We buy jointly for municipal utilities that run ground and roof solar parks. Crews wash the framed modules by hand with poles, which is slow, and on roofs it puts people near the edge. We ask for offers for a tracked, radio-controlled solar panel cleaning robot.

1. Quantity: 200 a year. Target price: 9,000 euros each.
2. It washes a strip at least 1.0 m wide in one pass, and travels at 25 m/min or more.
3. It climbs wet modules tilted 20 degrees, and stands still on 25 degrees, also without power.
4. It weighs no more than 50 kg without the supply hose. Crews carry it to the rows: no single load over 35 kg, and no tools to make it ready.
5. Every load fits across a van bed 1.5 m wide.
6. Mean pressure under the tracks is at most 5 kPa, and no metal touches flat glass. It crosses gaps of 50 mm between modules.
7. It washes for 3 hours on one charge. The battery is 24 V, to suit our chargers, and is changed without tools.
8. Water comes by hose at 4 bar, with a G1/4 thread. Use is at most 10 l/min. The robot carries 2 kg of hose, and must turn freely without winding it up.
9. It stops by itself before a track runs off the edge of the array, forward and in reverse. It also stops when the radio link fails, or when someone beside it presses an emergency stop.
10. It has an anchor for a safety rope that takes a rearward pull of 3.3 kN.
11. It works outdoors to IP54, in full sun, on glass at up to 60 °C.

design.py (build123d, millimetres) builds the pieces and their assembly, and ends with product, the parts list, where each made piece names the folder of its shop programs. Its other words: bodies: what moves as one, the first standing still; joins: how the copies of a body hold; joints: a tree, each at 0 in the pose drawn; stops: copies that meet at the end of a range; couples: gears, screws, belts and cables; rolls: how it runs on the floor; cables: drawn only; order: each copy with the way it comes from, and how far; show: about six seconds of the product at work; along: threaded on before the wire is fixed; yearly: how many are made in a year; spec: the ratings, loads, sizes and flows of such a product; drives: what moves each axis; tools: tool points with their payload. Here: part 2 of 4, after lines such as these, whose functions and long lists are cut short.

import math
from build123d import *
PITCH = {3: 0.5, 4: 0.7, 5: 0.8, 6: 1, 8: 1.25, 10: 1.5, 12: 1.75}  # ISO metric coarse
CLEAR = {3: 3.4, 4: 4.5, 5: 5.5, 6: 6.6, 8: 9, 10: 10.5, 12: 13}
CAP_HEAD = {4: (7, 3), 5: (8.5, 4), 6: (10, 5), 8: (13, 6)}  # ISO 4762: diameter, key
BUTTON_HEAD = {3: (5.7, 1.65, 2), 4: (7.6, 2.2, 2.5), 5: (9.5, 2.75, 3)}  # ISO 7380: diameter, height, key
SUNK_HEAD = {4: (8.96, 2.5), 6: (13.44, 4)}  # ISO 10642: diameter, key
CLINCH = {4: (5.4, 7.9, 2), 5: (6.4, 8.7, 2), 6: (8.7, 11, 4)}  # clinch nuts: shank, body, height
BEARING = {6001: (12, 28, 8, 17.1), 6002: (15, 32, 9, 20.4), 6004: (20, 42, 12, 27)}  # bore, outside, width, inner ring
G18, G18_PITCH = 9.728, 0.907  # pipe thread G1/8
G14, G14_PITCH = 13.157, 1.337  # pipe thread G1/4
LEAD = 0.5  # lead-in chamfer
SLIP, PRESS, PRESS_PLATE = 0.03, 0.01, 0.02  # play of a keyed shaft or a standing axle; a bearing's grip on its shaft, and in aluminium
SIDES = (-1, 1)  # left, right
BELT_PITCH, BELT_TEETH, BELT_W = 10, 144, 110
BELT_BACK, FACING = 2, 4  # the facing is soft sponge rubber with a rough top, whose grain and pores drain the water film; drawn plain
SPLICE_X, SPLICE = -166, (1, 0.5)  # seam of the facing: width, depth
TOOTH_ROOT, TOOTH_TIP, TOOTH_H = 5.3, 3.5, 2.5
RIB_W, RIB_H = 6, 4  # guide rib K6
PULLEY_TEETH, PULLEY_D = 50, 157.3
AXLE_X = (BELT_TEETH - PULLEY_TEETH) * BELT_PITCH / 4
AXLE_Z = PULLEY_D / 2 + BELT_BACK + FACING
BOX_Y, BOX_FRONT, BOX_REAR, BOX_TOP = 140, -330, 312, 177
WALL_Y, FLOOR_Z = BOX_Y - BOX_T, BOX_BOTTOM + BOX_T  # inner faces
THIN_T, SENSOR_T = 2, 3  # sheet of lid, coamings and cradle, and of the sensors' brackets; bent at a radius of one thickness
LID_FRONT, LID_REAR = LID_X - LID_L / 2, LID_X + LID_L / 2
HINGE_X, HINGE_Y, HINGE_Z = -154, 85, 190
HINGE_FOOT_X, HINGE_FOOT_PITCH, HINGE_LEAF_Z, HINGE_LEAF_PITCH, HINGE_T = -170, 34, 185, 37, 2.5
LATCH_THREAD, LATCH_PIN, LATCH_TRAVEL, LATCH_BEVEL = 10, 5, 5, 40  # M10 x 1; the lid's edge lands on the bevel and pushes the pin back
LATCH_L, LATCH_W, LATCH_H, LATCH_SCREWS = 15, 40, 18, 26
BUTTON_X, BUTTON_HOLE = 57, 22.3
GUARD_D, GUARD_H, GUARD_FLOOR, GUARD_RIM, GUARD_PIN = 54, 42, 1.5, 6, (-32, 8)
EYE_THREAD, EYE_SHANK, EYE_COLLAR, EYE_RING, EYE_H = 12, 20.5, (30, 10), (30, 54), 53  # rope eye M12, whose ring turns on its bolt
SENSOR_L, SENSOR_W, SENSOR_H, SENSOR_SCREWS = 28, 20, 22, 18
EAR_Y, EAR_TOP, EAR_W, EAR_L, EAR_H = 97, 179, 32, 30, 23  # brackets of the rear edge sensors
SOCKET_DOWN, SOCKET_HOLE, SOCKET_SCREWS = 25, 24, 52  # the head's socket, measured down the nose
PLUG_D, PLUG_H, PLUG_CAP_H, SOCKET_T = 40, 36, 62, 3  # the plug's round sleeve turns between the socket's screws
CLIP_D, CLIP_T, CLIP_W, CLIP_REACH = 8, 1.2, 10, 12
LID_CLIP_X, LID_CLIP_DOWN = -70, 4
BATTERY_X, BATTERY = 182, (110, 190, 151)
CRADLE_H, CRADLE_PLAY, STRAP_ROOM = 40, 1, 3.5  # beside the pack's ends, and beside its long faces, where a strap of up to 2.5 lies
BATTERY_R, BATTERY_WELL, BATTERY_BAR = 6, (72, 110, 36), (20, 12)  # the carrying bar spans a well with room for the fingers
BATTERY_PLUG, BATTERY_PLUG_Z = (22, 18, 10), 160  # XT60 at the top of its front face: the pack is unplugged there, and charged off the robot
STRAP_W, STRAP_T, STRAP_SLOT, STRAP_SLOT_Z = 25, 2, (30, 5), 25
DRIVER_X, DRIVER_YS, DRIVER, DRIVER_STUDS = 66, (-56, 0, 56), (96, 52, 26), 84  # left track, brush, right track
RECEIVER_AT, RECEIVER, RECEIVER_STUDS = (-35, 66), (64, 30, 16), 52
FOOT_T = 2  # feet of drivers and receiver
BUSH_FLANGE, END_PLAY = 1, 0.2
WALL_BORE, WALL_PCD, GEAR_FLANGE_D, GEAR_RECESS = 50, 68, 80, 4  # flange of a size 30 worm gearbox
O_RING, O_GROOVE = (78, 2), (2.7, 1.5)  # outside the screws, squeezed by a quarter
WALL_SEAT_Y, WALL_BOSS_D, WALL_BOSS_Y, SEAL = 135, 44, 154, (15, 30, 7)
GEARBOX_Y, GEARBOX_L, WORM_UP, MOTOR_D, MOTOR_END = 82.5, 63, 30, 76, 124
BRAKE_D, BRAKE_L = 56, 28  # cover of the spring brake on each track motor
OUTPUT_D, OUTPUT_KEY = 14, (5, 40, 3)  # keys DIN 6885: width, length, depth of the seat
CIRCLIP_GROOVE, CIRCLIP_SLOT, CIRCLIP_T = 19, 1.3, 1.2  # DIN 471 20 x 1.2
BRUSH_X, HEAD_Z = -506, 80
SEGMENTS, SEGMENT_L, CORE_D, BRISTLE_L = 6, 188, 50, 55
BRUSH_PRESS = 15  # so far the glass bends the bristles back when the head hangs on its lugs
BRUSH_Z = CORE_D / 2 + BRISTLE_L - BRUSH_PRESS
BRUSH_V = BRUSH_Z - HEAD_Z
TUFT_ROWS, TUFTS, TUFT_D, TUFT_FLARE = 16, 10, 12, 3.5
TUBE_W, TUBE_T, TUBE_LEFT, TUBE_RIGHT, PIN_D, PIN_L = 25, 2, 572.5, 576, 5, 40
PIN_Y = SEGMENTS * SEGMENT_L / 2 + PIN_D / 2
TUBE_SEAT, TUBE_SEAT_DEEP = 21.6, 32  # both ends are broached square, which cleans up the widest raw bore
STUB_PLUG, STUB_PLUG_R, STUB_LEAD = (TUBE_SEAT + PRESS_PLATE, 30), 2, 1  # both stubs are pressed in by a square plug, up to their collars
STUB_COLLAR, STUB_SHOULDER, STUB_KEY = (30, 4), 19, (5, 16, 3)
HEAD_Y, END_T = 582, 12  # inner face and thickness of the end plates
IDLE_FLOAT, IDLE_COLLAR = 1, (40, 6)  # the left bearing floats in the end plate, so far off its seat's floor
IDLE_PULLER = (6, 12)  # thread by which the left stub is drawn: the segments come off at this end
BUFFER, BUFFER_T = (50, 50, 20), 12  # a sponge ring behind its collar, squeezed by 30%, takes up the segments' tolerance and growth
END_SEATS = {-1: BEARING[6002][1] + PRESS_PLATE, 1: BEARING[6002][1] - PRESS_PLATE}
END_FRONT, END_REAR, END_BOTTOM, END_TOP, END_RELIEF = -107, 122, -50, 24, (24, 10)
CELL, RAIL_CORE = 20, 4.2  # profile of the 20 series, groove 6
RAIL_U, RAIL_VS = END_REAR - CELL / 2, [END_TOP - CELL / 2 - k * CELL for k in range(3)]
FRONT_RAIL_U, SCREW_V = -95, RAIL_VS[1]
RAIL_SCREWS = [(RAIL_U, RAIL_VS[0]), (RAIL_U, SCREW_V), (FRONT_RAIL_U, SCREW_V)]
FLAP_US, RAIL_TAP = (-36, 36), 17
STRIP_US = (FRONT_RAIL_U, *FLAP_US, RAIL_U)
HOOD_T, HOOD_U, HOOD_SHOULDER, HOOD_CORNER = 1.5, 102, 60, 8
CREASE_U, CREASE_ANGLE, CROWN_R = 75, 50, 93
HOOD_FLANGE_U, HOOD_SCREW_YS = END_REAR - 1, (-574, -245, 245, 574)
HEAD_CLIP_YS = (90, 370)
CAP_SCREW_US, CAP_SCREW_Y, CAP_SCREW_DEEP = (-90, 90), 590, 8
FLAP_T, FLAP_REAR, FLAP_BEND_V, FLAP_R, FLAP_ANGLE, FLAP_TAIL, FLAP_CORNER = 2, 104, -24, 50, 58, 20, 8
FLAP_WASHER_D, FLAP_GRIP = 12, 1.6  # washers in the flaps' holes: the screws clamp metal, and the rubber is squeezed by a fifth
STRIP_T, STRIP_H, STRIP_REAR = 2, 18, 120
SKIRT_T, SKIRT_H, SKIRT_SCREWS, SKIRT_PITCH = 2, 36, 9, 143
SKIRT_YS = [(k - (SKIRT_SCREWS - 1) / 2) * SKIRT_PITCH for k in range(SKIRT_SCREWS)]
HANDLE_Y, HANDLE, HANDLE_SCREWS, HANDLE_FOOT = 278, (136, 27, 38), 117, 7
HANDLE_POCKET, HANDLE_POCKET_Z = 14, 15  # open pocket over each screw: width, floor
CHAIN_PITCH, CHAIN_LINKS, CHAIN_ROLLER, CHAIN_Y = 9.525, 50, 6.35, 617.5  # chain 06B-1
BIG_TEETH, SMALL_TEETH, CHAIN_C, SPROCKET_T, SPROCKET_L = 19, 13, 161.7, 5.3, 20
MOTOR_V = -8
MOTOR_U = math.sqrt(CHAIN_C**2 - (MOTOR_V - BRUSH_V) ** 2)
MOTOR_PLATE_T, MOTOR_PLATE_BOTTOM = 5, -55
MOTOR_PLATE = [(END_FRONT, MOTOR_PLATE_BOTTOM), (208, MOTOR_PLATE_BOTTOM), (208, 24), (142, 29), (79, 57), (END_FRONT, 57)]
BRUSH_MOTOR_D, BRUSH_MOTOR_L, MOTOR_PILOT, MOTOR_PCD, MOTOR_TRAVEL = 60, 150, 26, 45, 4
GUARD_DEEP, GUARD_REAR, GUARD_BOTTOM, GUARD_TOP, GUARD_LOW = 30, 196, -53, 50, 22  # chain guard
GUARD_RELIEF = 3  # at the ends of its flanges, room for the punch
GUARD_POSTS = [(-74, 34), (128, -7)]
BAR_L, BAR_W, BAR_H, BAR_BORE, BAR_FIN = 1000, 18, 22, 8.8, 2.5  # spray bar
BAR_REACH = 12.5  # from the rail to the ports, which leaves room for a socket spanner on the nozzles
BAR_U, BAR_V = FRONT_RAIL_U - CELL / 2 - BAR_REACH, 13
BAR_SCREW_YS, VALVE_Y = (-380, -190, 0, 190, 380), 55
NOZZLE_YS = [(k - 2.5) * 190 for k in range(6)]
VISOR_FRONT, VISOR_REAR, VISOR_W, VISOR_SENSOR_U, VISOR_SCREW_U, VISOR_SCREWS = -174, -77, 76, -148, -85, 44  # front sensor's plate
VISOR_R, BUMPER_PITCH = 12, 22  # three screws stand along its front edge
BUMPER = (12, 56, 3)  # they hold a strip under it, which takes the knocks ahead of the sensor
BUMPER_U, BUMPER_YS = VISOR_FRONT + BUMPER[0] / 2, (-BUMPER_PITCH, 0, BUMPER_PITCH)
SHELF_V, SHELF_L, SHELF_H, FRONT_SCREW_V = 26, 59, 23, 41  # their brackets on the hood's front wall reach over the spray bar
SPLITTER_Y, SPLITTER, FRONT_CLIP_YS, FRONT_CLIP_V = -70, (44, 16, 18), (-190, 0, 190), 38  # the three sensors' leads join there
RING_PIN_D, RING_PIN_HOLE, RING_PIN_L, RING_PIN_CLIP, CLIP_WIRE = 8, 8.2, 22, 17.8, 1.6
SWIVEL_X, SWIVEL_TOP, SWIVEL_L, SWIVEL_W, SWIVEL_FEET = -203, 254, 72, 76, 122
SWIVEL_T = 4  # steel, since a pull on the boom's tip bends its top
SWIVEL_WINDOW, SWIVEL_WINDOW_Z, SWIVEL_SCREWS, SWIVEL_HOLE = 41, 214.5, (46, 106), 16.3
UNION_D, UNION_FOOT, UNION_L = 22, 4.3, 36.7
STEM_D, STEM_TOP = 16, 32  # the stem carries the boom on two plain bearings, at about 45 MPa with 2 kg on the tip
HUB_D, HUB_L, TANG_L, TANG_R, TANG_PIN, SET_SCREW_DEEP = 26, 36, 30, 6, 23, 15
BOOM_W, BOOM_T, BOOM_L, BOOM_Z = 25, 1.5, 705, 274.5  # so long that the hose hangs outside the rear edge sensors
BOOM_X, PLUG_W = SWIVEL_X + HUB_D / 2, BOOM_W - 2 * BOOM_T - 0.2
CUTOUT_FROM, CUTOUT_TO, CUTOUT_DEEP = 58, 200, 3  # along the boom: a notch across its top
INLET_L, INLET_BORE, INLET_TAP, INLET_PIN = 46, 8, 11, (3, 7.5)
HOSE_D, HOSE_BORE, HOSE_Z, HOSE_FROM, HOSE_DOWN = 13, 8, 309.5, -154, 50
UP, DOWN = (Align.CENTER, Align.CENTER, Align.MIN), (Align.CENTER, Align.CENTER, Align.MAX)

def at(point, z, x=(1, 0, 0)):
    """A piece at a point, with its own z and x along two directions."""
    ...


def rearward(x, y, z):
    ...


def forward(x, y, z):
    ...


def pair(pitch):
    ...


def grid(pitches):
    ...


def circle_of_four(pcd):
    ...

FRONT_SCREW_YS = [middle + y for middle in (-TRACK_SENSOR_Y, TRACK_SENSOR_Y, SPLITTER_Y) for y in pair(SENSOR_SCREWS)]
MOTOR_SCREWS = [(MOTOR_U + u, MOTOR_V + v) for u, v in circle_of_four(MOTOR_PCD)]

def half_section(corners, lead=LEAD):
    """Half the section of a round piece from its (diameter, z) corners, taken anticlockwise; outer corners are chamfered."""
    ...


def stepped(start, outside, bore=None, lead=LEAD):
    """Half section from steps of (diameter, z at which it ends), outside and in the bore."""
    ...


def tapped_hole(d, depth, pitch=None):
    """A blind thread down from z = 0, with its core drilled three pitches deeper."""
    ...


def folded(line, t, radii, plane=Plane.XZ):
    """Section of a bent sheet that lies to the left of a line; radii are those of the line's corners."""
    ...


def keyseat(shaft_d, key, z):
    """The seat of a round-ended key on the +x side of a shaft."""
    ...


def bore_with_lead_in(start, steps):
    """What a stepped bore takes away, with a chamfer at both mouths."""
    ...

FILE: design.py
def end_plate(side):
    """z = 0 is the inner face; the right one grips its bearing, and lets the drive stub through."""
    seat, width = END_SEATS[side], BEARING[6002][2]
    relief, deep = END_RELIEF
    with BuildPart() as plate:
        with BuildSketch():
            Polygon((END_FRONT, END_BOTTOM), (END_REAR, END_BOTTOM), (END_REAR, END_TOP), (END_FRONT, END_TOP), align=None)
            for d, places in ((CLEAR[5], RAIL_SCREWS), (5, [(u, SCREW_V) for u in FLAP_US])):
                with Locations(*places):
                    Circle(d / 2, mode=Mode.SUBTRACT)
        extrude(amount=END_T)
        end = END_T if side > 0 else deep
        section = half_section([(0, 0), (seat + 2 * LEAD, 0), (seat, LEAD), (seat, width), (relief, width), (relief, end), (0, end)], 0)
        revolve(Pos(0, BRUSH_V) * section, Axis((0, BRUSH_V, 0), (0, 0, 1)), mode=Mode.SUBTRACT)
        with Locations(*[at((u, END_TOP, CAP_SCREW_Y - HEAD_Y), (0, 1, 0)) for u in CAP_SCREW_US]):
            add(tapped_hole(3, CAP_SCREW_DEEP), mode=Mode.SUBTRACT)
        if side > 0:
            mirror(about=Plane.XY, mode=Mode.REPLACE)
    return plate.part


def make_left_end_plate():
    return end_plate(-1)


def make_right_end_plate():
    return end_plate(1)


CROWN_PEAK = HOOD_SHOULDER + CREASE_U * math.tan(math.radians(CREASE_ANGLE))  # where the crown's two tangents meet
HOOD_OUTLINE = [(HOOD_U, HOOD_SHOULDER), (CREASE_U, HOOD_SHOULDER), (0, CROWN_PEAK), (-CREASE_U, HOOD_SHOULDER), (-HOOD_U, HOOD_SHOULDER)]
HOOD_RADII = [HOOD_CORNER, HOOD_T, CROWN_R, HOOD_T, HOOD_CORNER]


def make_hood():
    line = [(HOOD_FLANGE_U, END_TOP + HOOD_T), (HOOD_U, END_TOP + HOOD_T), *HOOD_OUTLINE, (-HOOD_U, SCREW_V + CELL / 2)]
    with BuildPart() as hood:
        extrude(folded(line, HOOD_T, [HOOD_T] + HOOD_RADII), HEAD_Y, both=True)
        with Locations(*[(RAIL_U, y, END_TOP) for y in HOOD_SCREW_YS + HEAD_CLIP_YS]):
            Hole(CLEAR[5] / 2, HOOD_T)
        with Locations(*[(VISOR_SCREW_U, y, HOOD_SHOULDER) for y in pair(VISOR_SCREWS)]):
            Hole(CLINCH[4][0] / 2, HOOD_T)
        with Locations(*[forward(-HOOD_U, y, FRONT_SCREW_V) for y in FRONT_SCREW_YS]):
            Hole(CLINCH[4][0] / 2, HOOD_T)
    return hood.part


def make_hood_cap():
    """y = 0 lies on the hood's end; the flange points to +y."""
    with BuildPart() as cap:
        with BuildSketch(Plane.XZ):
            with BuildLine():
                low = END_TOP + 2 * HOOD_T
                edge = FilletPolyline((HOOD_U, low), *HOOD_OUTLINE, (-HOOD_U, low), radius=HOOD_RADII)
                Line(edge @ 1, edge @ 0)
            make_face()
        extrude(amount=HOOD_T, dir=(0, 1, 0))
        extrude(folded([(0, low + HOOD_T), (0, END_TOP), (END_T, END_TOP)], HOOD_T, 2 * HOOD_T, Plane.YZ), HOOD_U, both=True)
        with Locations(*[(u, CAP_SCREW_Y - HEAD_Y, END_TOP) for u in CAP_SCREW_US]):
            Hole(CLEAR[3] / 2, HOOD_T)
    return cap.part


def flap(side):
    """Glossy rubber sheet, which gives way at a module's frame; y = 0 is the face that is screwed on."""
    angle = math.radians(FLAP_ANGLE)
    tangent = FLAP_R * math.tan(angle / 2)
    knee, top = FLAP_BEND_V - tangent, SCREW_V + STRIP_H / 2
    line = [(0, top), (0, knee), ((tangent + FLAP_TAIL) * math.sin(angle), knee - (tangent + FLAP_TAIL) * math.cos(angle))]
    with BuildPart() as sheet:
        extrude(folded(line, FLAP_T, FLAP_R, Plane.YZ.offset(END_FRONT)), STRIP_REAR - END_FRONT, dir=(1, 0, 0))
        with Locations((FLAP_REAR, 0, top - STRIP_H)):
            Box(STRIP_REAR - FLAP_REAR, 2 * FLAP_R, HEAD_Z, align=(Align.MIN, Align.CENTER, Align.MAX), mode=Mode.SUBTRACT)
        fillet(sheet.edges().filter_by(lambda e: abs(e.length - FLAP_T) < 0.01).group_by(Axis.Z)[0], FLAP_CORNER)
        with Locations(*[at((u, 0, SCREW_V), (0, 1, 0)) for u in STRIP_US]):
            Hole(FLAP_WASHER_D / 2, FLAP_T)
        if side < 0:
            mirror(about=Plane.XZ, mode=Mode.REPLACE)
    return sheet.part


def make_left_flap():
    return flap(-1)


def make_right_flap():
    return flap(1)


def strip(first, last, bottom, top, holes, t):
    with BuildPart() as bar:
        with BuildSketch():
            Polygon((first, bottom), (last, bottom), (last, top), (first, top), align=None)
            with Locations(*[(x, 0) for x in holes]):
                Circle(CLEAR[5] / 2, mode=Mode.SUBTRACT)
        extrude(amount=t)
    return bar.part


def make_flap_strip():
    return strip(END_FRONT, STRIP_REAR, -STRIP_H / 2, STRIP_H / 2, STRIP_US, STRIP_T)


def make_skirt():
    return strip(-HEAD_Y, HEAD_Y, CELL / 2 - SKIRT_H, CELL / 2, SKIRT_YS, SKIRT_T)


def make_skirt_strip():
    return strip(-HEAD_Y, HEAD_Y, -CELL / 2, CELL / 2, SKIRT_YS, STRIP_T)


def make_motor_plate():
    """The motor slides in slots, which tensions the chain."""
    with BuildPart() as plate:
        with BuildSketch() as outline:
            Polygon(*MOTOR_PLATE, align=None)
            fillet(outline.vertices(), MOTOR_PLATE_T)
            for d, places in ((END_RELIEF[0], [(0, BRUSH_V)]), (CLEAR[5], RAIL_SCREWS + [(u, SCREW_V) for u in FLAP_US]), (5, GUARD_POSTS)):
                with Locations(*places):
                    Circle(d / 2, mode=Mode.SUBTRACT)
            for width, places in ((MOTOR_PILOT + 0.3, [(MOTOR_U, MOTOR_V)]), (CLEAR[5], MOTOR_SCREWS)):
                with Locations(*places):
                    SlotCenterToCenter(MOTOR_TRAVEL, width, mode=Mode.SUBTRACT)
        extrude(amount=MOTOR_PLATE_T)
    return plate.part


def make_chain_guard():
    """z = 0 is its outer face; four flanges reach toward the motor plate, and the top one slopes with it."""
    corners = [Vector(END_FRONT, GUARD_BOTTOM), Vector(GUARD_REAR, GUARD_BOTTOM), Vector(GUARD_REAR, GUARD_LOW), Vector(END_FRONT, GUARD_TOP)]
    bend = 2 * HOOD_T
    with BuildPart() as guard:
        with BuildSketch() as face:
            Polygon(*corners, align=None)
            offset(amount=-bend, kind=Kind.INTERSECTION)
        extrude(amount=HOOD_T)
        for edge in face.sketch.edges():
            out = Vector(edge.tangent_at().Y, -edge.tangent_at().X)
            out *= math.copysign(1, out.dot(edge.center() - face.sketch.center()))
            plane = Plane(origin=edge.center(), x_dir=out, z_dir=out.cross(Vector(0, 0, 1)))
            extrude(folded([(-1, 0), (bend, 0), (bend, GUARD_DEEP + 1)], HOOD_T, bend, plane), edge.length / 2 - GUARD_RELIEF, both=True)
        for d, places in ((CLEAR[5], GUARD_POSTS), (CLINCH[5][0], [(u, SCREW_V) for u in STRIP_US])):
            with Locations(*places):
                Hole(d / 2, HOOD_T)
    return guard.part


def make_brush_tube():
    """Its z runs to the robot's left."""
    with BuildPart() as tube:
        with BuildSketch(Plane.XY.offset(-TUBE_RIGHT)):
            Rectangle(TUBE_W, TUBE_W)
            Rectangle(TUBE_W - 2 * TUBE_T, TUBE_W - 2 * TUBE_T, mode=Mode.SUBTRACT)
        extrude(amount=TUBE_LEFT + TUBE_RIGHT)
        with Locations((0, 0, TUBE_LEFT - TUBE_SEAT_DEEP), (0, 0, -TUBE_RIGHT)):
            Box(TUBE_SEAT, TUBE_SEAT, TUBE_SEAT_DEEP, align=UP, mode=Mode.SUBTRACT)
        with Locations(rearward(0, 0, -PIN_Y)):
            Hole(PIN_D / 2)
    return tube.part


def stub(collar, seat, *nose):
    """z = 0 is the face of its collar that meets the tube, and its bearing begins at z = seat."""
    plug, plug_l = STUB_PLUG
    journal, _, width, _ = BEARING[6002]
    with BuildPart() as shaft:
        revolve(stepped(0, [collar, (STUB_SHOULDER, seat), (journal + PRESS, seat + width), *nose]), Axis.Z)
        with BuildSketch():
            RectangleRounded(plug, plug, STUB_PLUG_R)
        extrude(amount=-plug_l)
        chamfer(shaft.edges().group_by(Axis.Z)[0], STUB_LEAD)
    return shaft.part


def make_idle_stub():
    seat = HEAD_Y - IDLE_FLOAT - TUBE_LEFT
    with BuildPart() as shaft:
        add(stub(IDLE_COLLAR, seat))
        with Locations((0, 0, seat + BEARING[6002][2])):
            add(tapped_hole(*IDLE_PULLER), mode=Mode.SUBTRACT)
    return shaft.part


BUFFER_HOLE = (TUBE_W, TUBE_W, 0.5)


def make_brush_buffer():
    with BuildPart() as ring:
        with BuildSketch():
            RectangleRounded(*BUFFER)
            RectangleRounded(*BUFFER_HOLE, mode=Mode.SUBTRACT)
        extrude(amount=BUFFER_T)
    return ring.part


SPROCKET_MIDDLE = CHAIN_Y + (SPROCKET_T - SPROCKET_L) / 2


def make_drive_stub():
    with BuildPart() as shaft:
        add(stub(STUB_COLLAR, HEAD_Y - TUBE_RIGHT, (BEARING[6002][0] - SLIP, SPROCKET_MIDDLE + SPROCKET_L / 2 + 2 - TUBE_RIGHT)))
        with Locations(rearward(0, 0, PIN_Y - TUBE_RIGHT)):
            Hole(PIN_D / 2)
        add(keyseat(BEARING[6002][0], STUB_KEY, SPROCKET_MIDDLE - TUBE_RIGHT), mode=Mode.SUBTRACT)
    return shaft.part


def bar_section():
    """A manifold profile with a fin that is screwed to the front rail."""
    low, fin, knee = SCREW_V - 8 - BAR_V, BAR_REACH - BAR_FIN, -BAR_H / 2
    with BuildSketch() as section:
        Rectangle(BAR_W, BAR_H)
        Polygon((fin, low), (BAR_REACH, low), (BAR_REACH, knee + 2 * BAR_FIN), (BAR_W / 2, knee + 2 * BAR_FIN), (BAR_W / 2, knee), (fin, knee), align=None)
        Circle(BAR_BORE / 2, mode=Mode.SUBTRACT)
    return section.sketch


PLUG_DEEP = 10  # tapped G1/8 at both ends of the spray bar


def make_spray_bar():
    """Its z runs to the robot's left."""
    with BuildPart() as bar:
        extrude(bar_section(), BAR_L / 2, both=True)
        with Locations(*[(0, 0, end * BAR_L / 2) for end in SIDES]):
            Hole(G18 / 2, PLUG_DEEP)
        with Locations(*[at((0, 0, -y), (0, -1, 0)) for y in NOZZLE_YS], at((0, 0, -VALVE_Y), (0, 1, 0))):
            Cylinder(G18 / 2, BAR_H / 2, align=UP, mode=Mode.SUBTRACT)
        with Locations(*[rearward(BAR_REACH, SCREW_V - BAR_V, -y) for y in BAR_SCREW_YS]):
            Hole(CLEAR[5] / 2, BAR_FIN)
    return bar.part


def make_sensor_plate():
    with BuildPart() as plate:
        with BuildSketch() as outline:
            with Locations(((VISOR_FRONT + VISOR_REAR) / 2, 0)):
                Rectangle(VISOR_REAR - VISOR_FRONT, VISOR_W)
            fillet(outline.vertices().group_by(Axis.X)[0], VISOR_R)
            fillet(outline.vertices().group_by(Axis.X)[-1], VISOR_R / 2)
            with Locations(*[(BUMPER_U, y) for y in BUMPER_YS]):
                Circle(CLEAR[3] / 2, mode=Mode.SUBTRACT)
            for d, u, pitch in ((CLEAR[3], VISOR_SENSOR_U, SENSOR_SCREWS), (CLEAR[4], VISOR_SCREW_U, VISOR_SCREWS)):
                with Locations(*[(u, y) for y in pair(pitch)]):
                    Circle(d / 2, mode=Mode.SUBTRACT)
        extrude(amount=SENSOR_T)
    return plate.part


def make_bumper_strip():
    with BuildPart() as strip:
        Box(*BUMPER, align=DOWN)
        with Locations(*[(0, y) for y in BUMPER_YS]):
            Hole(3 / 2)
    return strip.part


SHELF_SENSOR = VISOR_SENSOR_U + HOOD_U


def make_sensor_shelf():
    """x = 0 lies on the hood, and the sensor hangs under z = 0."""
    with BuildPart() as shelf:
        extrude(folded([(-SHELF_L, 0), (0, 0), (0, SHELF_H)], SENSOR_T, 2 * SENSOR_T), EAR_W / 2, both=True)
        fillet(shelf.edges().filter_by(Axis.Z).group_by(Axis.X)[0], 4)
        with Locations(*[(SHELF_SENSOR, y, SENSOR_T) for y in pair(SENSOR_SCREWS)]):
            Hole(CLEAR[3] / 2, SENSOR_T)
        with Locations(*[rearward(0, y, FRONT_SCREW_V - SHELF_V) for y in pair(SENSOR_SCREWS)]):
            Hole(CLEAR[4] / 2, SENSOR_T)
    return shelf.part


# ================================================================ hose boom
def make_swivel_bracket():
    top, y, foot = SWIVEL_TOP - BOX_TOP, SWIVEL_W / 2, SWIVEL_FEET / 2
    line = [(foot, SWIVEL_T), (y, SWIVEL_T), (y, top), (-y, top), (-y, SWIVEL_T), (-foot, SWIVEL_T)]
    with BuildPart() as bracket:
        extrude(folded(line, SWIVEL_T, [SWIVEL_T, 2 * SWIVEL_T, 2 * SWIVEL_T, SWIVEL_T], Plane.YZ), SWIVEL_L / 2, both=True)
        feet = bracket.edges().filter_by(Axis.Z).group_by(Axis.Y)
        fillet(feet[0] + feet[-1], 5)
        with Locations(at((0, 0, SWIVEL_WINDOW_Z - BOX_TOP), (0, 1, 0))):
            Hole(SWIVEL_WINDOW / 2)
        with Locations((0, 0, top)):
            Hole(SWIVEL_HOLE / 2, SWIVEL_T)
        with Locations(*grid(SWIVEL_SCREWS)):
            Hole(CLEAR[5] / 2, SWIVEL_T)
    return bracket.part


HUB_LOW = SWIVEL_TOP + UNION_FOOT - BOOM_Z  # the hub's lower face, from the boom's middle
TANG_END = HUB_D / 2 + TANG_L


def hub_plan():
    with BuildSketch() as plan:
        Circle(HUB_D / 2)
        Rectangle(TANG_END, PLUG_W, align=(Align.MIN, Align.CENTER))
        fillet(plan.vertices().filter_by(lambda v: 0 < v.X < HUB_D / 2), TANG_R)
        chamfer(plan.vertices().group_by(Axis.X)[-1], 1)
    return plan.sketch


def make_boom_hub():
    """A sleeve on the rotary union, with a tang for the boom; the set screw is reached through the tang."""
    with BuildPart() as hub:
        with Locations((0, 0, HUB_LOW)):
            Cylinder(HUB_D / 2, HUB_L, align=UP)
        extrude(hub_plan(), PLUG_W / 2, both=True)
        add(bore_with_lead_in(HUB_LOW, [(UNION_D, HUB_LOW + HUB_L)]), mode=Mode.SUBTRACT)
        with Locations(rearward(TANG_END, 0, 0)):
            CounterBoreHole(6 / 2, CLEAR[6] / 2, TANG_END - UNION_D / 2 - SET_SCREW_DEEP, TANG_END)
        with Locations((HUB_D / 2 + TANG_PIN, 0)):
            Hole(PIN_D / 2)
    return hub.part


def make_boom():
    with BuildPart() as boom:
        with BuildSketch(Plane.YZ):
            Rectangle(BOOM_W, BOOM_W)
            Rectangle(BOOM_W - 2 * BOOM_T, BOOM_W - 2 * BOOM_T, mode=Mode.SUBTRACT)
        extrude(amount=BOOM_L)
        with Locations(((CUTOUT_FROM + CUTOUT_TO) / 2, 0, BOOM_W / 2)):
            Box(CUTOUT_TO - CUTOUT_FROM, BOOM_W, CUTOUT_DEEP, align=DOWN, mode=Mode.SUBTRACT)
        with Locations((TANG_PIN, 0)):
            Hole(PIN_D / 2)
        with Locations((BOOM_L - INLET_L / 2, INLET_PIN[1])):
            Hole(INLET_PIN[0] / 2)
    return boom.part


def make_inlet_block():
    """G1/4 at both ends: the quick coupling outside, the boom's own hose inside."""
    with BuildPart() as block:
        Box(INLET_L, PLUG_W, PLUG_W)
        with Locations(rearward(INLET_L / 2, 0, 0), forward(-INLET_L / 2, 0, 0)):
            add(tapped_hole(G14, INLET_TAP, G14_PITCH), mode=Mode.SUBTRACT)
            Hole(INLET_BORE / 2)
        with Locations((0, INLET_PIN[1])):
            Hole(INLET_PIN[0] / 2)
    return block.part


# ================================================================ standard parts
def hexagon(af, z, height):
    with BuildPart() as prism:
        with BuildSketch(Plane.XY.offset(z)):
            RegularPolygon(af / 2, 6, major_radius=False)
        extrude(amount=height)
    return prism.part


def shank(d, length):
    tip = 0.6 * PITCH[d]
    return [(0, -length), (d - 2 * tip, -length), (d, tip - length)]


def make_cap_screw(d, length):
    head_d, key = CAP_HEAD[d]
    with BuildPart() as screw:
        revolve(half_section(shank(d, length) + [(d, 0), (head_d, 0), (head_d, 0.9 * d), (head_d - 0.2 * d, d), (0, d)], 0), Axis.Z)
        add(hexagon(key, d / 2, d), mode=Mode.SUBTRACT)
    return screw.part


def make_button_screw(d, length):
    head_d, height, key = BUTTON_HEAD[d]
    with BuildPart() as screw:
        with BuildSketch(Plane.XZ):
            with BuildLine():
                side = Polyline((0.4 * d, height), (0, height), *[(a / 2, z) for a, z in shank(d, length)], (d / 2, 0), (head_d / 2, 0), (head_d / 2, 0.15 * height))
                RadiusArc(side @ 1, side @ 0, -0.55 * head_d)
            make_face()
        revolve(axis=Axis.Z)
        add(hexagon(key, 0.3 * height, height), mode=Mode.SUBTRACT)
    return screw.part


def make_countersunk_screw(d, length):
    head_d, key = SUNK_HEAD[d]
    with BuildPart() as screw:
        revolve(half_section(shank(d, length) + [(d, (d - head_d) / 2), (head_d, 0), (0, 0)], 0), Axis.Z)
        add(hexagon(key, -0.4 * d, d), mode=Mode.SUBTRACT)
    return screw.part


def make_set_screw(d, length):
    with BuildPart() as screw:
        revolve(half_section(shank(d, length) + [(d, 0), (0, 0)], 0), Axis.Z)
        add(hexagon(d / 2, -0.5 * d, d), mode=Mode.SUBTRACT)
    return screw.part


def make_hexagon_bolt(d, length, af, height):
    with BuildPart() as bolt:
        revolve(half_section(shank(d, length) + [(d, 0), (0, 0)], 0), Axis.Z)
        add(hexagon(af, 0, height))
    return bolt.part


def make_nut(d, af, height, insert=0):
    with BuildPart() as nut:
        add(hexagon(af, 0, height))
        if insert:
            Cylinder(0.47 * af, height + insert, align=UP)
        Hole(d / 2)
    return nut.part


def make_ring(bore, outside, height):
    """A washer or a sleeve."""
    with BuildPart() as ring:
        Cylinder(outside / 2, height, align=UP)
        Hole(bore / 2)
    return ring.part


def bearing_ring(bore, outside, width):
    with BuildPart() as ring:
        revolve(stepped(0, [(outside, width)], [(bore, width)], 0.3), Axis.Z)
    return ring.part


def make_inner_ring(number):
    bore, _, width, ring = BEARING[number]
    return bearing_ring(bore, ring, width)


def make_outer_ring(number):
    _, outside, width, ring = BEARING[number]
    return bearing_ring(ring + 0.4, outside, width)


def make_clinch_nut(d):
    neck, body, height = CLINCH[d]
    with BuildPart() as nut:
        revolve(stepped(-0.9, [(neck, 0), (body, height)], [(d, height)], 0), Axis.Z)
    return nut.part


def make_stud(d, length):
    with BuildPart() as stud:
        revolve(half_section([(0, 0), (d, 0)] + [(a, -z) for a, z in shank(d, length)[::-1]], 0), Axis.Z)
    return stud.part


def make_hexagon_post():
    with BuildPart() as post:
        add(hexagon(8, 0, GUARD_DEEP))
        Cylinder(5 / 2, 6, align=DOWN)
        with Locations((0, 0, GUARD_DEEP)):
            Hole(5 / 2, 10)
    return post.part


def make_flanged_bush(bore, outside, length, flange):
    """The flange lies under z = 0."""
    with BuildPart() as bush:
        revolve(stepped(-BUSH_FLANGE, [(flange, 0), (outside, length - BUSH_FLANGE)], [(bore + 0.06, length - BUSH_FLANGE)], 0.2), Axis.Z)
    return bush.part


def make_key(shaft_d, key):
    """As it lies in its seat on a shaft along z."""
    return keyseat(shaft_d, key, 0)


def make_circlip():
    inner = CIRCLIP_GROOVE / 2
    with BuildPart() as ring:
        with BuildSketch():
            with Locations((0, 0.5)):
                Circle(inner + 2.1)
            with Locations((0, -inner)):
                Rectangle(11.6, 8)
            Circle(inner + 4, mode=Mode.INTERSECT)
            Circle(inner, mode=Mode.SUBTRACT)
            Rectangle(3.6, 2 * inner, align=(Align.CENTER, Align.MAX), mode=Mode.SUBTRACT)
            with Locations((-3.8, -inner - 1.4), (3.8, -inner - 1.4)):
                Circle(1, mode=Mode.SUBTRACT)
        extrude(amount=CIRCLIP_T)
    return ring.part


def make_spring_pin(d, length):
    with BuildPart() as pin:
        Cylinder(d / 2, length)
        chamfer(pin.edges().filter_by(GeomType.CIRCLE), 0.2 * d, 0.1 * d)
        Hole(0.3 * d)
        Box(0.6, d, length, align=(Align.CENTER, Align.MAX, Align.CENTER), mode=Mode.SUBTRACT)
    return pin.part


def make_shaft_seal():
    shaft, outside, width = SEAL
    with BuildPart() as seal:
        revolve(half_section([(outside - 4, 0), (outside, 0), (outside, width), (shaft + 3, width), (shaft, width - 0.5), (shaft + 3, 5), (shaft - 0.4, 2), (shaft + 3, 0.4),
                              (shaft + 5, 1), (shaft + 5, 5), (outside - 4, 5)], 0), Axis.Z)
    return seal.part


def make_o_ring():
    with BuildPart() as ring:
        Torus(sum(O_RING) / 2, O_RING[1] / 2)
    return ring.part


def make_slot_nut():
    """Its shoulders lie on z = 0; the groove runs along x."""
    with BuildPart() as nut:
        with BuildSketch(Plane.YZ):
            Polygon((-5, 0), (-5, -2.1), (-4, -3.1), (4, -3.1), (5, -2.1), (5, 0), align=None)
        extrude(amount=2.9, both=True)
        Box(5.8, 5.8, 1.3, align=UP)
        Hole(5 / 2)
    return nut.part


def make_cable_clip():
    """Its screw is the z axis; the cable runs along y, on the +x side."""
    with BuildPart() as clip:
        with BuildSketch(Plane.XZ):
            Polygon((-5, 0), (CLIP_REACH, 0), (CLIP_REACH, 2 * CLIP_T), (-5, 2 * CLIP_T), align=None)
            with Locations((CLIP_REACH, CLIP_T + CLIP_D / 2)):
                Circle(CLIP_D / 2 + CLIP_T)
                Circle(CLIP_D / 2, mode=Mode.SUBTRACT)
        extrude(amount=CLIP_W / 2, both=True)
        Hole(5.3 / 2)
    return clip.part

def make_adhesive_clip():
    """Its pad lies under z = 0; the cable runs along x."""
    with BuildPart() as clip:
        Box(16, 16, 1.5, align=DOWN)
        Box(8, 7, LID_CLIP_DOWN + 3.5, align=DOWN)
        with Locations(rearward(0, 0, -LID_CLIP_DOWN)):
            Hole(2.1)
    return clip.part


def make_eye_bolt():
    """The ring turns on the bolt but can't tip; the two are drawn as one, with the ring lying flat."""
    (collar, collar_h), (inside, outside) = EYE_COLLAR, EYE_RING
    with BuildPart() as bolt:
        revolve(half_section(shank(EYE_THREAD, EYE_SHANK) + [(EYE_THREAD, 0), (collar, 0), (collar, 0.45 * collar_h), (7, collar_h), (0, collar_h)], 0), Axis.Z)
        with Locations(at((0, 0, EYE_H - outside / 2), (0, 1, 0))):
            Torus((outside + inside) / 4, (outside - inside) / 4)
    return bolt.part


RING_EYE, RING_R = 8.6, 11.6


def make_ring_pin():
    """Its shoulder lies on z = 0."""
    with BuildPart() as pin:
        revolve(stepped(-RING_PIN_L, [(RING_PIN_D - 0.03, 0), (12, 2.5), (RING_PIN_D, 11.5)], lead=0.8), Axis.Z)
        with Locations((-4, 0, 2.5), (4, 0, 2.5)):
            Box(4, 10, 10, align=UP, mode=Mode.SUBTRACT)
        with Locations(rearward(0, 0, RING_EYE)):
            Hole(1.4)
        with Locations(at((0, 0, -RING_PIN_CLIP), (0, 1, 0))):
            Hole(CLIP_WIRE / 2 + 0.1)
    return pin.part


def make_r_clip():
    """Its straight leg lies along x, through the pin at the origin."""
    grip, loop, bend, y = (RING_PIN_D + CLIP_WIRE) / 2, 2.4 * CLIP_WIRE, 2 * CLIP_WIRE, 3.2 * CLIP_WIRE
    x = math.sqrt((grip + bend) ** 2 - y**2)
    back = -x - math.sqrt((bend + loop) ** 2 - (y - loop) ** 2)
    f, g, tip = loop / (loop + bend), grip / (grip + bend), 14
    with BuildPart() as clip:
        with BuildLine() as wire:
            Line((tip, 0), (back, 0))
            eye = TangentArc((back, 0), (back + f * (-x - back), loop + f * (y - loop)), tangent=(-1, 0))
            waist = TangentArc(eye @ 1, (-g * x, g * y), tangent=eye % 1)
            seat = TangentArc(waist @ 1, (g * x, g * y), tangent=waist % 1)
            TangentArc(seat @ 1, (x + 0.77 * bend, y - 0.64 * bend), tangent=seat % 1)
        with BuildSketch(Plane((tip, 0, 0), z_dir=(-1, 0, 0))):
            Circle(CLIP_WIRE / 2)
        sweep(path=wire.line)
    return clip.part


def make_pin_ring():
    with BuildPart() as ring:
        Torus(RING_R, 0.9)
    return ring.part


# ================================================================ bought drive parts
def track_loop(radius):
    return SlotCenterToCenter(2 * AXLE_X, 2 * radius, mode=Mode.PRIVATE)


def on_track(s, radius):
    """The point that lies s along the belt's pitch line from the idler's rear, at a radius from the line between the axles."""
    half, quarter, run = BELT_TEETH * BELT_PITCH / 2, PULLEY_TEETH * BELT_PITCH / 4, 2 * AXLE_X
    lap, s = divmod(s, half)
    turn = 90 * (min(s, quarter) + max(s - quarter - run, 0)) / quarter
    return (Vector(AXLE_X - min(max(s - quarter, 0), run), 0) + Vector(radius, 0).rotate(Axis.Z, turn)).rotate(Axis.Z, 180 * lap)


def make_belt():
    """Polyurethane with steel cords; z = 0 is its middle."""
    land = PULLEY_D / 2
    tooth = [(-TOOTH_ROOT / 2, land), (-TOOTH_TIP / 2, land - TOOTH_H), (TOOTH_TIP / 2, land - TOOTH_H), (TOOTH_ROOT / 2, land)]
    with BuildPart() as belt:
        with BuildSketch(Plane.XY.offset(-BELT_W / 2)):
            add(track_loop(land + BELT_BACK))
            Polygon(*[on_track(k * BELT_PITCH + s, r) for k in range(BELT_TEETH) for s, r in tooth], align=None, mode=Mode.SUBTRACT)
        extrude(amount=BELT_W)
        with BuildSketch(Plane.XY.offset(-RIB_W / 2)):
            add(track_loop(land + 1))
            add(track_loop(land - RIB_H), mode=Mode.SUBTRACT)
        extrude(amount=RIB_W)
    return belt.part


def make_belt_facing():
    with BuildPart() as facing:
        with BuildSketch():
            add(track_loop(AXLE_Z))
            add(track_loop(AXLE_Z - FACING), mode=Mode.SUBTRACT)
        extrude(amount=BELT_W / 2, both=True)
        with Locations((SPLICE_X, AXLE_Z)):
            Box(*SPLICE, BELT_W, align=(Align.CENTER, Align.MAX, Align.CENTER), mode=Mode.SUBTRACT)
    return facing.part


GEAR_FLANGE, GEAR_FLANGE_T, WORM_WHEEL = WALL_Y - GEARBOX_Y, 11, (48, 16)
MOTOR_LEAD = (78, WALL_Y - CLIP_T - CLIP_D / 2 - GEARBOX_Y)  # where the cable leaves the motor: along it, and outward


def make_gearmotor(side):
    """Worm gearbox with its side flange, and the motor and its brake behind it; the origin is the middle of the hollow output."""
    with BuildPart() as unit:
        with BuildSketch(Plane.XZ):
            with Locations((0, 8.5)):
                RectangleRounded(80, 97, 12)
        extrude(amount=28, both=True)
        with Locations(at((0, 0, 0), (0, 1, 0))):
            Cylinder(27.5, GEAR_FLANGE, align=UP)
            with Locations((0, 0, GEAR_FLANGE)):
                Cylinder(GEAR_FLANGE_D / 2, GEAR_FLANGE_T, align=DOWN)
                Hole(WALL_BORE / 2, GEAR_RECESS)
                with Locations(*circle_of_four(WALL_PCD)):
                    Hole(6 / 2, GEAR_FLANGE_T)
        with Locations(rearward(0, 0, WORM_UP)):
            add(revolve(stepped(38, [(44, 48), (MOTOR_D, 60), (MOTOR_D - 3, MOTOR_END - 12), (MOTOR_D, MOTOR_END), (BRAKE_D, MOTOR_END + BRAKE_L)], lead=1.5), Axis.Z, mode=Mode.PRIVATE))
        with Locations((MOTOR_LEAD[0], GEAR_FLANGE - 0.5, WORM_UP)):
            Box(20, 24, 24, align=(Align.MAX, Align.MAX, Align.CENTER))  # terminal box
        with Locations(at((0, 0, 0), (0, 1, 0))):
            Hole(25.2 / 2)
            Cylinder(WORM_WHEEL[0] / 2 + 0.5, WORM_WHEEL[1] + 0.2, mode=Mode.SUBTRACT)
        if side < 0:
            mirror(about=Plane.XZ, mode=Mode.REPLACE)
    return unit.part


def make_gearmotor_output():
    with BuildPart() as sleeve:
        Cylinder(25 / 2, GEARBOX_L)
        Cylinder(WORM_WHEEL[0] / 2, WORM_WHEEL[1])
        Hole(OUTPUT_D / 2)
        Box(OUTPUT_D / 2 + 2.3, OUTPUT_KEY[0], GEARBOX_L, align=(Align.MIN, Align.CENTER, Align.CENTER), mode=Mode.SUBTRACT)
    return sleeve.part


MOTOR_SHAFT_D, MOTOR_KEY, MOTOR_GLAND = 12, (4, 16, 2.5), (-14, 14)


def make_brush_motor():
    """Its face lies on z = 0, and the planetary head and the motor above it."""
    with BuildPart() as unit:
        revolve(stepped(-3, [(MOTOR_PILOT, 0), (BRUSH_MOTOR_D - 2, 56), (BRUSH_MOTOR_D, 68), (BRUSH_MOTOR_D - 3, BRUSH_MOTOR_L - 20), (BRUSH_MOTOR_D, BRUSH_MOTOR_L)], lead=1), Axis.Z)
        with Locations(at((0, 0, -3), (0, 0, -1))):
            Hole(MOTOR_SHAFT_D / 2 + 0.05, 23)
        with Locations(*[at((x, y, 0), (0, 0, -1)) for x, y in circle_of_four(MOTOR_PCD)]):
            Hole(5 / 2, 10)
        with Locations((*MOTOR_GLAND, BRUSH_MOTOR_L)):
            Cylinder(6, 8, align=UP)
    return unit.part


def make_brush_motor_shaft():
    """z = 0 is the middle of its key."""
    with BuildPart() as shaft:
        revolve(stepped(-SPROCKET_L / 2 - 1, [(MOTOR_SHAFT_D, SPROCKET_MIDDLE - HEAD_Y - END_T + 19.9)]), Axis.Z)
        add(keyseat(MOTOR_SHAFT_D, MOTOR_KEY, 0))
    return shaft.part


def pitch_radius(teeth):
    return CHAIN_PITCH / 2 / math.sin(math.pi / teeth)


def make_sprocket(teeth, bore, hub, key):
    """z = 0 is the middle of its length; a roller's seat, the keyway and the set screw lie toward +x."""
    pitch, seat = pitch_radius(teeth), 0.51 * CHAIN_ROLLER
    with BuildPart() as wheel:
        with BuildSketch(Plane.XY.offset(-SPROCKET_L / 2)):
            Circle(pitch + 2)
            with PolarLocations(pitch, teeth):
                Circle(seat, mode=Mode.SUBTRACT)
                Polygon((-1.2, -0.92 * seat), (3, -1.45 * seat), (3, 1.45 * seat), (-1.2, 0.92 * seat), align=None, mode=Mode.SUBTRACT)
        extrude(amount=SPROCKET_T)
        Cylinder(hub / 2, SPROCKET_L)
        Hole(bore / 2)
        Box(bore / 2 + key[0] - key[2] + 0.3, key[0], SPROCKET_L, align=(Align.MIN, Align.CENTER, Align.CENTER), mode=Mode.SUBTRACT)
        with Locations(rearward(0, 0, 3)):
            Cylinder(5 / 2, hub, align=UP, mode=Mode.SUBTRACT)
    return wheel.part


CHAIN_LEAN = math.asin((pitch_radius(BIG_TEETH) - pitch_radius(SMALL_TEETH)) / CHAIN_C)
CHAIN_RUN = CHAIN_C * math.cos(CHAIN_LEAN) / CHAIN_PITCH  # pitches in one straight run


def make_chain():
    """Round the brush's sprocket at the origin and the motor's on +x."""
    big, small, lean = pitch_radius(BIG_TEETH), pitch_radius(SMALL_TEETH), math.degrees(CHAIN_LEAN)
    wrap = SMALL_TEETH * (0.5 - lean / 180)
    pins = []
    for s in range(CHAIN_LINKS):
        if s < CHAIN_RUN:
            pins.append(Vector(s * CHAIN_PITCH, big).rotate(Axis.Z, -lean))
        elif s < CHAIN_RUN + wrap:
            pins.append(Vector(CHAIN_C, 0) + Vector(0, small).rotate(Axis.Z, -lean - (s - CHAIN_RUN) * 360 / SMALL_TEETH))
        elif s < 2 * CHAIN_RUN + wrap:
            pins.append(Vector((2 * CHAIN_RUN + wrap - s) * CHAIN_PITCH, -big).rotate(Axis.Z, lean))
        else:
            pins.append(Vector(0, big).rotate(Axis.Z, -lean + (CHAIN_LINKS - s) * 360 / BIG_TEETH))
    links = [Location((p + q) / 2, math.degrees(math.atan2(q.Y - p.Y, q.X - p.X))) for p, q in zip(pins, pins[1:] + pins[:1])]
    with BuildPart() as chain:
        for places, inner, t in ((links[::2], 2.86, 1.3), (links[1::2], 4.3, 1.05)):
            with BuildSketch(Plane.XY.offset(inner), Plane.XY.offset(-inner - t)):
                with Locations(*places):
                    SlotCenterToCenter(CHAIN_PITCH, 8.2)
            extrude(amount=t)
        with Locations(*pins):
            Cylinder(CHAIN_ROLLER / 2, 5.72)
            Cylinder(3.28 / 2, 12.5)
    return chain.part


def make_brush_segment():
    """Tufts of nylon bristles in staggered rows on a core with a square bore."""
    step = SEGMENT_L / TUFTS
    with BuildPart() as tuft:  # a flaring bundle of bristles; all are drawn as short as the glass bends them
        with BuildSketch():
            RegularPolygon(TUFT_D / 2, 6)
        extrude(amount=BRISTLE_L - BRUSH_PRESS + 1, taper=TUFT_FLARE)
    with BuildPart() as segment:
        Cylinder(CORE_D / 2, SEGMENT_L)
        Box(TUBE_W + 0.3, TUBE_W + 0.3, SEGMENT_L, mode=Mode.SUBTRACT)
        with Locations(*[Rot(0, 0, row * 360 / TUFT_ROWS) * forward(BRUSH_Z - 0.3, 0, (k + 0.33 + 0.34 * (row % 2)) * step - SEGMENT_L / 2) for row in range(TUFT_ROWS) for k in range(TUFTS)]):
            add(tuft.part)
    return segment.part


# ================================================================ bought fittings
def make_handle():
    """Its feet stand on z = 0."""
    length, width, height = HANDLE
    with BuildPart() as handle:
        with BuildSketch(Plane.XZ) as side:
            Polygon((-length / 2, 0), (-48, 0), (-44, height - 12), (44, height - 12), (48, 0), (length / 2, 0), (length / 2 - 3, height), (3 - length / 2, height), align=None)
            fillet(side.vertices().filter_by(lambda v: v.Y > 0), 8)
        extrude(amount=width / 2, both=True)
        fillet(handle.edges().filter_by(lambda e: abs(e.center().Y) > width / 2 - 0.1 and e.center().Z > 0.1), 3)
        with Locations(*[(x, 0, height) for x in pair(HANDLE_SCREWS)]):
            CounterBoreHole(CLEAR[5] / 2, 5, height - HANDLE_FOOT)
        with BuildSketch(Plane.XY.offset(HANDLE_POCKET_Z)):
            with GridLocations(length, 0, 2, 1):
                RectangleRounded(length - HANDLE_SCREWS + 12, HANDLE_POCKET, 1.5)
        extrude(amount=height, mode=Mode.SUBTRACT)
    return handle.part


def make_hinge_foot():
    """The fixed leaf of a friction hinge; the origin is on the pin."""
    deck, x = BOX_TOP - HINGE_Z, HINGE_FOOT_X - HINGE_X
    with BuildPart() as leaf:
        with BuildSketch(Plane.XY.offset(deck)):
            with Locations((x + 2, 0)):
                RectangleRounded(18, 46, 4)
            with Locations(*[(x, y) for y in pair(HINGE_FOOT_PITCH)]):
                Circle(CLEAR[4] / 2, mode=Mode.SUBTRACT)
        extrude(amount=HINGE_T)
        with BuildSketch(Plane.XZ):
            Circle(4)
            Polygon((-12, deck), (-5, deck), (2, -3), (-3, 2), align=None)
        extrude(amount=5.8, both=True)
        Cylinder(2, 24, rotation=(90, 0, 0))
    return leaf.part


def make_hinge_leaf():
    x, z = LID_FRONT - HINGE_X, HINGE_LEAF_Z - HINGE_Z
    with BuildPart() as leaf:
        with BuildSketch(Plane.YZ.offset(x)):
            with Locations((0, z + 1.5)):
                RectangleRounded(48, 13, 3)
            with Locations(*[(y, z) for y in pair(HINGE_LEAF_PITCH)]):
                Circle(CLEAR[4] / 2, mode=Mode.SUBTRACT)
        extrude(amount=-HINGE_T)
        with BuildSketch(Plane.XZ.offset(9), Plane.XZ.offset(-9)):
            Circle(4)
            Rectangle(x, 6, align=(Align.MIN, Align.CENTER))
            Circle(2.03, mode=Mode.SUBTRACT)
        extrude(amount=3, both=True)
    return leaf.part


def make_plunger_body():
    with BuildPart() as body:
        Cylinder(LATCH_THREAD / 2, LATCH_L, align=DOWN)
        add(hexagon(12, 0, 5))
        Hole(LATCH_PIN / 2 + 0.03)
    return body.part


def make_plunger():
    """Its bevel looks up, toward +y."""
    tip, r = -LATCH_L - LATCH_TRAVEL, LATCH_PIN / 2
    with BuildPart() as plunger:
        revolve(half_section([(0, tip), (LATCH_PIN, tip), (LATCH_PIN, 5.3), (10, 5.3), (10, 11), (16, 16), (16, 19), (10, 22.3), (0, 22.3)], 0), Axis.Z)
        with BuildSketch(Plane.YZ):
            Polygon((-r, tip), (LATCH_PIN, tip), (LATCH_PIN, tip + (LATCH_PIN + r) * math.tan(math.radians(LATCH_BEVEL))), align=None)
        extrude(amount=LATCH_PIN, both=True, mode=Mode.SUBTRACT)
    return plunger.part


def make_guard_base():
    x, z = GUARD_PIN
    with BuildPart() as base:
        revolve(stepped(0, [(GUARD_D, GUARD_RIM)], [(BUTTON_HOLE, GUARD_FLOOR), (GUARD_D - 4, GUARD_RIM)], 0), Axis.Z)
        with BuildSketch(Plane.XZ.offset(7), Plane.XZ.offset(-7)):
            with Locations((x, z)):
                Circle(3.5)
            Polygon((x - 3.5, z), (x - 3.5, 0), (x + 7, 0), (x + 7, GUARD_RIM - 1), (x, z), align=None)
            with Locations((x, z)):
                Circle(1.6, mode=Mode.SUBTRACT)
        extrude(amount=2, both=True)
    return base.part


def make_guard_cover():
    x, z = GUARD_PIN
    r, wall = GUARD_D / 2, 2
    with BuildPart() as cover:
        with Locations((0, 0, GUARD_H - r)):
            Sphere(r, arc_size1=0, align=UP)
            Cylinder(r, GUARD_H - r - GUARD_RIM, align=DOWN)
        with BuildSketch(Plane.XZ):
            Polygon((r - 6, 16), (r + 12, 16), (r + 12, 18), (r - 12, 34), align=None)  # beak for the finger
        extrude(amount=8, both=True)
        with BuildSketch(Plane.XZ):
            with Locations((x, z)):
                Circle(3.5)
            Polygon((x, z - 1), (x + 7, z - 1), (x + 7, z + 3.5), (x, z + 3.5), align=None)
        extrude(amount=4.8, both=True)
        with Locations((x, 0, z)):
            Cylinder(1.5, 18, rotation=(90, 0, 0))
        with Locations((0, 0, GUARD_H - r)):
            Sphere(r - wall, arc_size1=0, align=UP, mode=Mode.SUBTRACT)
            Cylinder(r - wall, GUARD_H, align=DOWN, mode=Mode.SUBTRACT)
    return cover.part


def make_switch_body():
    with BuildPart() as body:
        revolve(stepped(-30, [(20, -16), (22, 0), (25, 2.2)], [(0, -3.4), (17.2, 2.2)], 0), Axis.Z)
        with Locations((0, 0, -30)):
            Box(14, 9, 7, align=DOWN)  # keyed plug on its terminals
    return body.part


def make_switch_button():
    with BuildPart() as button:
        revolve(stepped(-0.3, [(17, 2.5)], lead=0.3), Axis.Z)
    return button.part


def make_stop_body():
    with BuildPart() as body:
        revolve(stepped(-13, [(22, 0), (29.5, 11)], [(0, 5), (18.3, 11)]), Axis.Z)
    return body.part


def make_stop_head():
    with BuildPart() as button:
        revolve(stepped(10.2, [(18, 20), (40, 39)], lead=0), Axis.Z)
        fillet(button.edges().group_by(Axis.Z)[-1], 9.5)
    return button.part


def make_stop_contacts():
    """Fixing ring and two contact blocks; z = 0 is the wall's inner face."""
    with BuildPart() as block:
        Cylinder(29 / 2, 14, align=DOWN)
        Hole(22 / 2, 11)
        with Locations((0, 0, -14)):
            Box(20, 38, 30, align=DOWN)
    return block.part


def make_gland():
    with BuildPart() as gland:
        revolve(half_section([(0, -8), (12, -8), (12, 0), (14.4, 0), (14.4, 15), (12.6, 19), (9, 21), (0, 21)], 0), Axis.Z)
        add(hexagon(15, 1, 4))
        add(hexagon(15, 6, 7.5))
        Hole(2)
    return gland.part


def make_aerial():
    with BuildPart() as aerial:
        revolve(stepped(-11, [(6.35, 0), (11, 10), (9, 40)], lead=1), Axis.Z)
    return aerial.part


def make_edge_sensor():
    """It hangs under z = 0 and looks down; its cable leaves toward +x."""
    with BuildPart() as sensor:
        Box(SENSOR_L, SENSOR_W, SENSOR_H, align=DOWN)
        fillet(sensor.edges().filter_by(Axis.Z), 2)
        with GridLocations(SENSOR_SCREWS, 0, 2, 1):
            Hole(3 / 2, 7)
        with Locations(at((0, 0, -SENSOR_H), (0, 0, -1))):
            Hole(7, 1)  # window
    return sensor.part


def make_splitter():
    """It stands on z = 0; the leads leave its two ends."""
    with BuildPart() as block:
        Box(*SPLITTER, align=UP)
        fillet(block.edges().filter_by(Axis.Z), 2)
        with Locations(*[(x, 0, SPLITTER[2]) for x in pair(SENSOR_SCREWS)]):
            CounterBoreHole(CLEAR[4] / 2, 4.25, SPLITTER[2] - SENSOR_T)
    return block.part


def make_socket():
    with BuildPart() as socket:
        with BuildSketch():
            RectangleRounded(SOCKET_SCREWS + 12, PLUG_D + 2, 5)
            with GridLocations(SOCKET_SCREWS, 0, 2, 1):
                Circle(CLEAR[4] / 2, mode=Mode.SUBTRACT)
        extrude(amount=SOCKET_T)
        revolve(stepped(-16, [(SOCKET_HOLE - 0.5, 1), (30, 15)], lead=0.8), Axis.Z)
    return socket.part


def make_plug():
    """The coupling sleeve; its wing passes over the socket's screws."""
    r = PLUG_D / 2
    with BuildPart() as plug:
        revolve(stepped(SOCKET_T, [(PLUG_D, PLUG_H)], [(30, 16), (0, PLUG_H)], 0.8), Axis.Z)
        with BuildSketch(Plane.YZ):
            Polygon((r - 1, 7), (r + 5, 9), (r + 5, 24), (r - 1, PLUG_H - 3), align=None)
        extrude(amount=3, both=True)
    return plug.part


def make_plug_cap():
    with BuildPart() as cap:
        revolve(half_section([(0, PLUG_H), (36, PLUG_H), (36, PLUG_H + 4), (34, PLUG_H + 4), (30, PLUG_CAP_H - 5), (24, PLUG_CAP_H), (0, PLUG_CAP_H)], 0), Axis.Z)
    return cap.part


def make_battery():
    with BuildPart() as battery:
        Box(*BATTERY, align=UP)
        fillet(battery.edges(), BATTERY_R)
        with BuildSketch(Plane.XY.offset(BATTERY[2])):
            RectangleRounded(*BATTERY_WELL[:2], BATTERY_R)
        extrude(amount=-BATTERY_WELL[2], mode=Mode.SUBTRACT)
        with BuildSketch(Plane.XZ):
            with Locations((0, BATTERY[2] - BATTERY_BAR[1] / 2)):
                RectangleRounded(*BATTERY_BAR, 4)
        extrude(amount=BATTERY_WELL[1] / 2, both=True)
    return battery.part


def make_battery_plug():
    with BuildPart() as plug:
        Box(*BATTERY_PLUG, align=(Align.MAX, Align.CENTER, Align.CENTER))
        fillet(plug.edges().filter_by(Axis.X), 2)
    return plug.part


def make_battery_strap():
    """Each half is looped through a slot of the empty cradle, and they close over the pack; z = 0 is the cradle's underside, and the buckle is left off."""
    top, slot = THIN_T + BATTERY[2] + STRAP_T, STRAP_SLOT_Z + STRAP_SLOT[1] / 2
    x, wall, bar = BATTERY[0] / 2 + STRAP_T, BATTERY[0] / 2 + STRAP_ROOM, (THIN_T, CRADLE_H - slot)
    foot = (wall + STRAP_T / 2, CRADLE_H + STRAP_T / 2)
    with BuildPart() as strap:
        extrude(folded([foot, (x, top), (-x, top), (-foot[0], foot[1])], STRAP_T, BATTERY_R + STRAP_T), STRAP_W / 2, both=True)
        with BuildSketch(Plane.XZ):
            with Locations(*[(side * (wall + THIN_T / 2), (slot + CRADLE_H) / 2) for side in SIDES]):
                Rectangle(bar[0] + 2 * STRAP_T, bar[1] + 2 * STRAP_T)
                Rectangle(*bar, mode=Mode.SUBTRACT)
        extrude(amount=STRAP_W / 2, both=True)
    return strap.part


def electronics_case(size, studs):
    """A potted case between two feet."""
    length, width, height = size
    with BuildPart() as case:
        with BuildSketch():
            RectangleRounded(length, width, 3)
            with GridLocations(studs, 0, 2, 1):
                Circle(CLEAR[4] / 2, mode=Mode.SUBTRACT)
        extrude(amount=FOOT_T)
        Box(studs - 14, width, height, align=UP)
    return case.part


DRIVER_PORTS = {"power": (-26, -12), "signal": (-26, 12), "motor": (22, 0)}
PORT_H = 10


def make_driver():
    with BuildPart() as driver:
        add(electronics_case(DRIVER, DRIVER_STUDS))
        for port, size in (("power", (12, 16)), ("signal", (7, 15)), ("motor", (16, 34))):  # keyed plugs
            with Locations((*DRIVER_PORTS[port], DRIVER[2])):
                Box(*size, PORT_H, align=UP)
    return driver.part


def make_receiver():
    return electronics_case(RECEIVER, RECEIVER_STUDS)


# ================================================================ bought water parts
UNION_STEM, UNION_WASHER, WATER_BORE = 17, 3, 6


def make_union_stem():
    """z = 0 lies on the bracket; G1/8 inside the lower end."""
    with BuildPart() as stem:
        revolve(stepped(-UNION_STEM, [(STEM_D, STEM_TOP)], lead=0), Axis.Z)
        add(hexagon(24, 0, 4))
        with Locations(at((0, 0, -UNION_STEM), (0, 0, -1))):
            CounterBoreHole(WATER_BORE / 2, G18 / 2, 7, 50)
    return stem.part


def make_union_body():
    top = UNION_FOOT + UNION_L
    with BuildPart() as body:
        revolve(stepped(UNION_FOOT, [(UNION_D, top)], [(STEM_D + 0.06, STEM_TOP + 0.1), (WATER_BORE, top - 7), (G18, top)], 0.3), Axis.Z)
    return body.part


ELBOW_AXIS, ELBOW_REACH = HOSE_Z - SWIVEL_TOP - UNION_FOOT - UNION_L, 26


def make_hose_elbow():
    with BuildPart() as elbow:
        Cylinder(G18 / 2, 6, align=DOWN)
        Box(12, 12, ELBOW_AXIS + 6, align=UP)
        chamfer(elbow.edges().group_by(Axis.Z)[-1], 1.5)
        with Locations(rearward(0, 0, ELBOW_AXIS)):
            Cylinder(5, ELBOW_REACH - 12, align=UP)
            with Locations((0, 0, ELBOW_REACH - 12)):
                add(make_nut(WATER_BORE, 14, 12))
            Cylinder(HOSE_BORE / 2, HOSE_FROM - SWIVEL_X, align=UP)
            Cylinder(WATER_BORE / 2, HOSE_FROM - SWIVEL_X, align=UP, mode=Mode.SUBTRACT)
        with Locations((0, 0, ELBOW_AXIS + WATER_BORE / 2)):
            Cylinder(WATER_BORE / 2, 40, align=DOWN, mode=Mode.SUBTRACT)
    return elbow.part


FERRULE_L, TAIL_HEX = HOSE_FROM - SWIVEL_X - ELBOW_REACH, 5


def make_ferrule():
    with BuildPart() as ferrule:
        revolve(stepped(0, [(HOSE_D + 3, 7), (HOSE_D + 2, 9), (HOSE_D + 3, 14), (HOSE_D + 2, 16), (HOSE_D + 3, FERRULE_L)], [(HOSE_D, FERRULE_L)], 0.3), Axis.Z)
    return ferrule.part


def make_hose_tail():
    """G1/4 under z = 0."""
    with BuildPart() as tail:
        revolve(stepped(-9, [(G14, 0), (HOSE_BORE, TAIL_HEX + FERRULE_L)]), Axis.Z)
        add(hexagon(17, 0, TAIL_HEX))
        Hole(WATER_BORE / 2)
    return tail.part


COUPLING_THREAD, COUPLING_NOSE, COUPLING_L = (16, 10), (10, 20), 45


def make_coupling_plug():
    """G1/4 under z = 0; the socket's sleeve is screwed on above the hexagon."""
    (outside, thread_l), (nose, nose_l) = COUPLING_THREAD, COUPLING_NOSE
    with BuildPart() as plug:
        revolve(stepped(-9, [(G14, 0), (outside, TAIL_HEX + thread_l), (nose, TAIL_HEX + nose_l)]), Axis.Z)
        add(hexagon(17, 0, TAIL_HEX))
        Hole(WATER_BORE / 2)
    return plug.part


def make_coupling_socket():
    """z = 0 lies on the plug's hexagon; the supply hose is screwed into the far end, and stays there. The sleeve turns freely, but is drawn as one with the rest."""
    (outside, thread_l), (nose, nose_l) = COUPLING_THREAD, COUPLING_NOSE
    with BuildPart() as socket:
        revolve(stepped(0, [(24, 26)]), Axis.Z)
        add(hexagon(19, 26, COUPLING_L - 26))
        revolve(stepped(0, [(outside, thread_l + 0.1), (nose + 0.06, nose_l + 0.1), (WATER_BORE, COUPLING_L - 12), (G14, COUPLING_L)], lead=0), Axis.Z, mode=Mode.SUBTRACT)
    return socket.part


COUPLING_END = BOOM_X + BOOM_L + TAIL_HEX + COUPLING_L
TAIL_X = BOOM_X + BOOM_L - INLET_L


def make_hose():
    """It drops in two arcs from the elbow through the cut-out, and runs on inside the boom; its origin is the swivel at the boom's height."""
    start, drop, down = Vector(ELBOW_REACH, 0, HOSE_Z - BOOM_Z), Vector(HOSE_FROM - SWIVEL_X, 0, HOSE_Z - BOOM_Z), Vector(HOSE_DOWN - SWIVEL_X, 0, 0)
    with BuildPart() as hose:
        with BuildLine() as path:
            Line(start, drop)
            TangentArc(drop, (drop + down) / 2, tangent=(1, 0))
            TangentArc(down, (drop + down) / 2, tangent=(-1, 0))
            Line(down, (TAIL_X - TAIL_HEX - SWIVEL_X, 0))
        with BuildSketch(Plane(origin=start, z_dir=(1, 0, 0))):
            Circle(HOSE_D / 2)
            Circle(HOSE_BORE / 2, mode=Mode.SUBTRACT)
        sweep(path=path.wire())
    return hose.part


TUBE_D, PUSH_AXIS, PUSH_REACH, PUSH_H = 8, 14, 23.5, 21
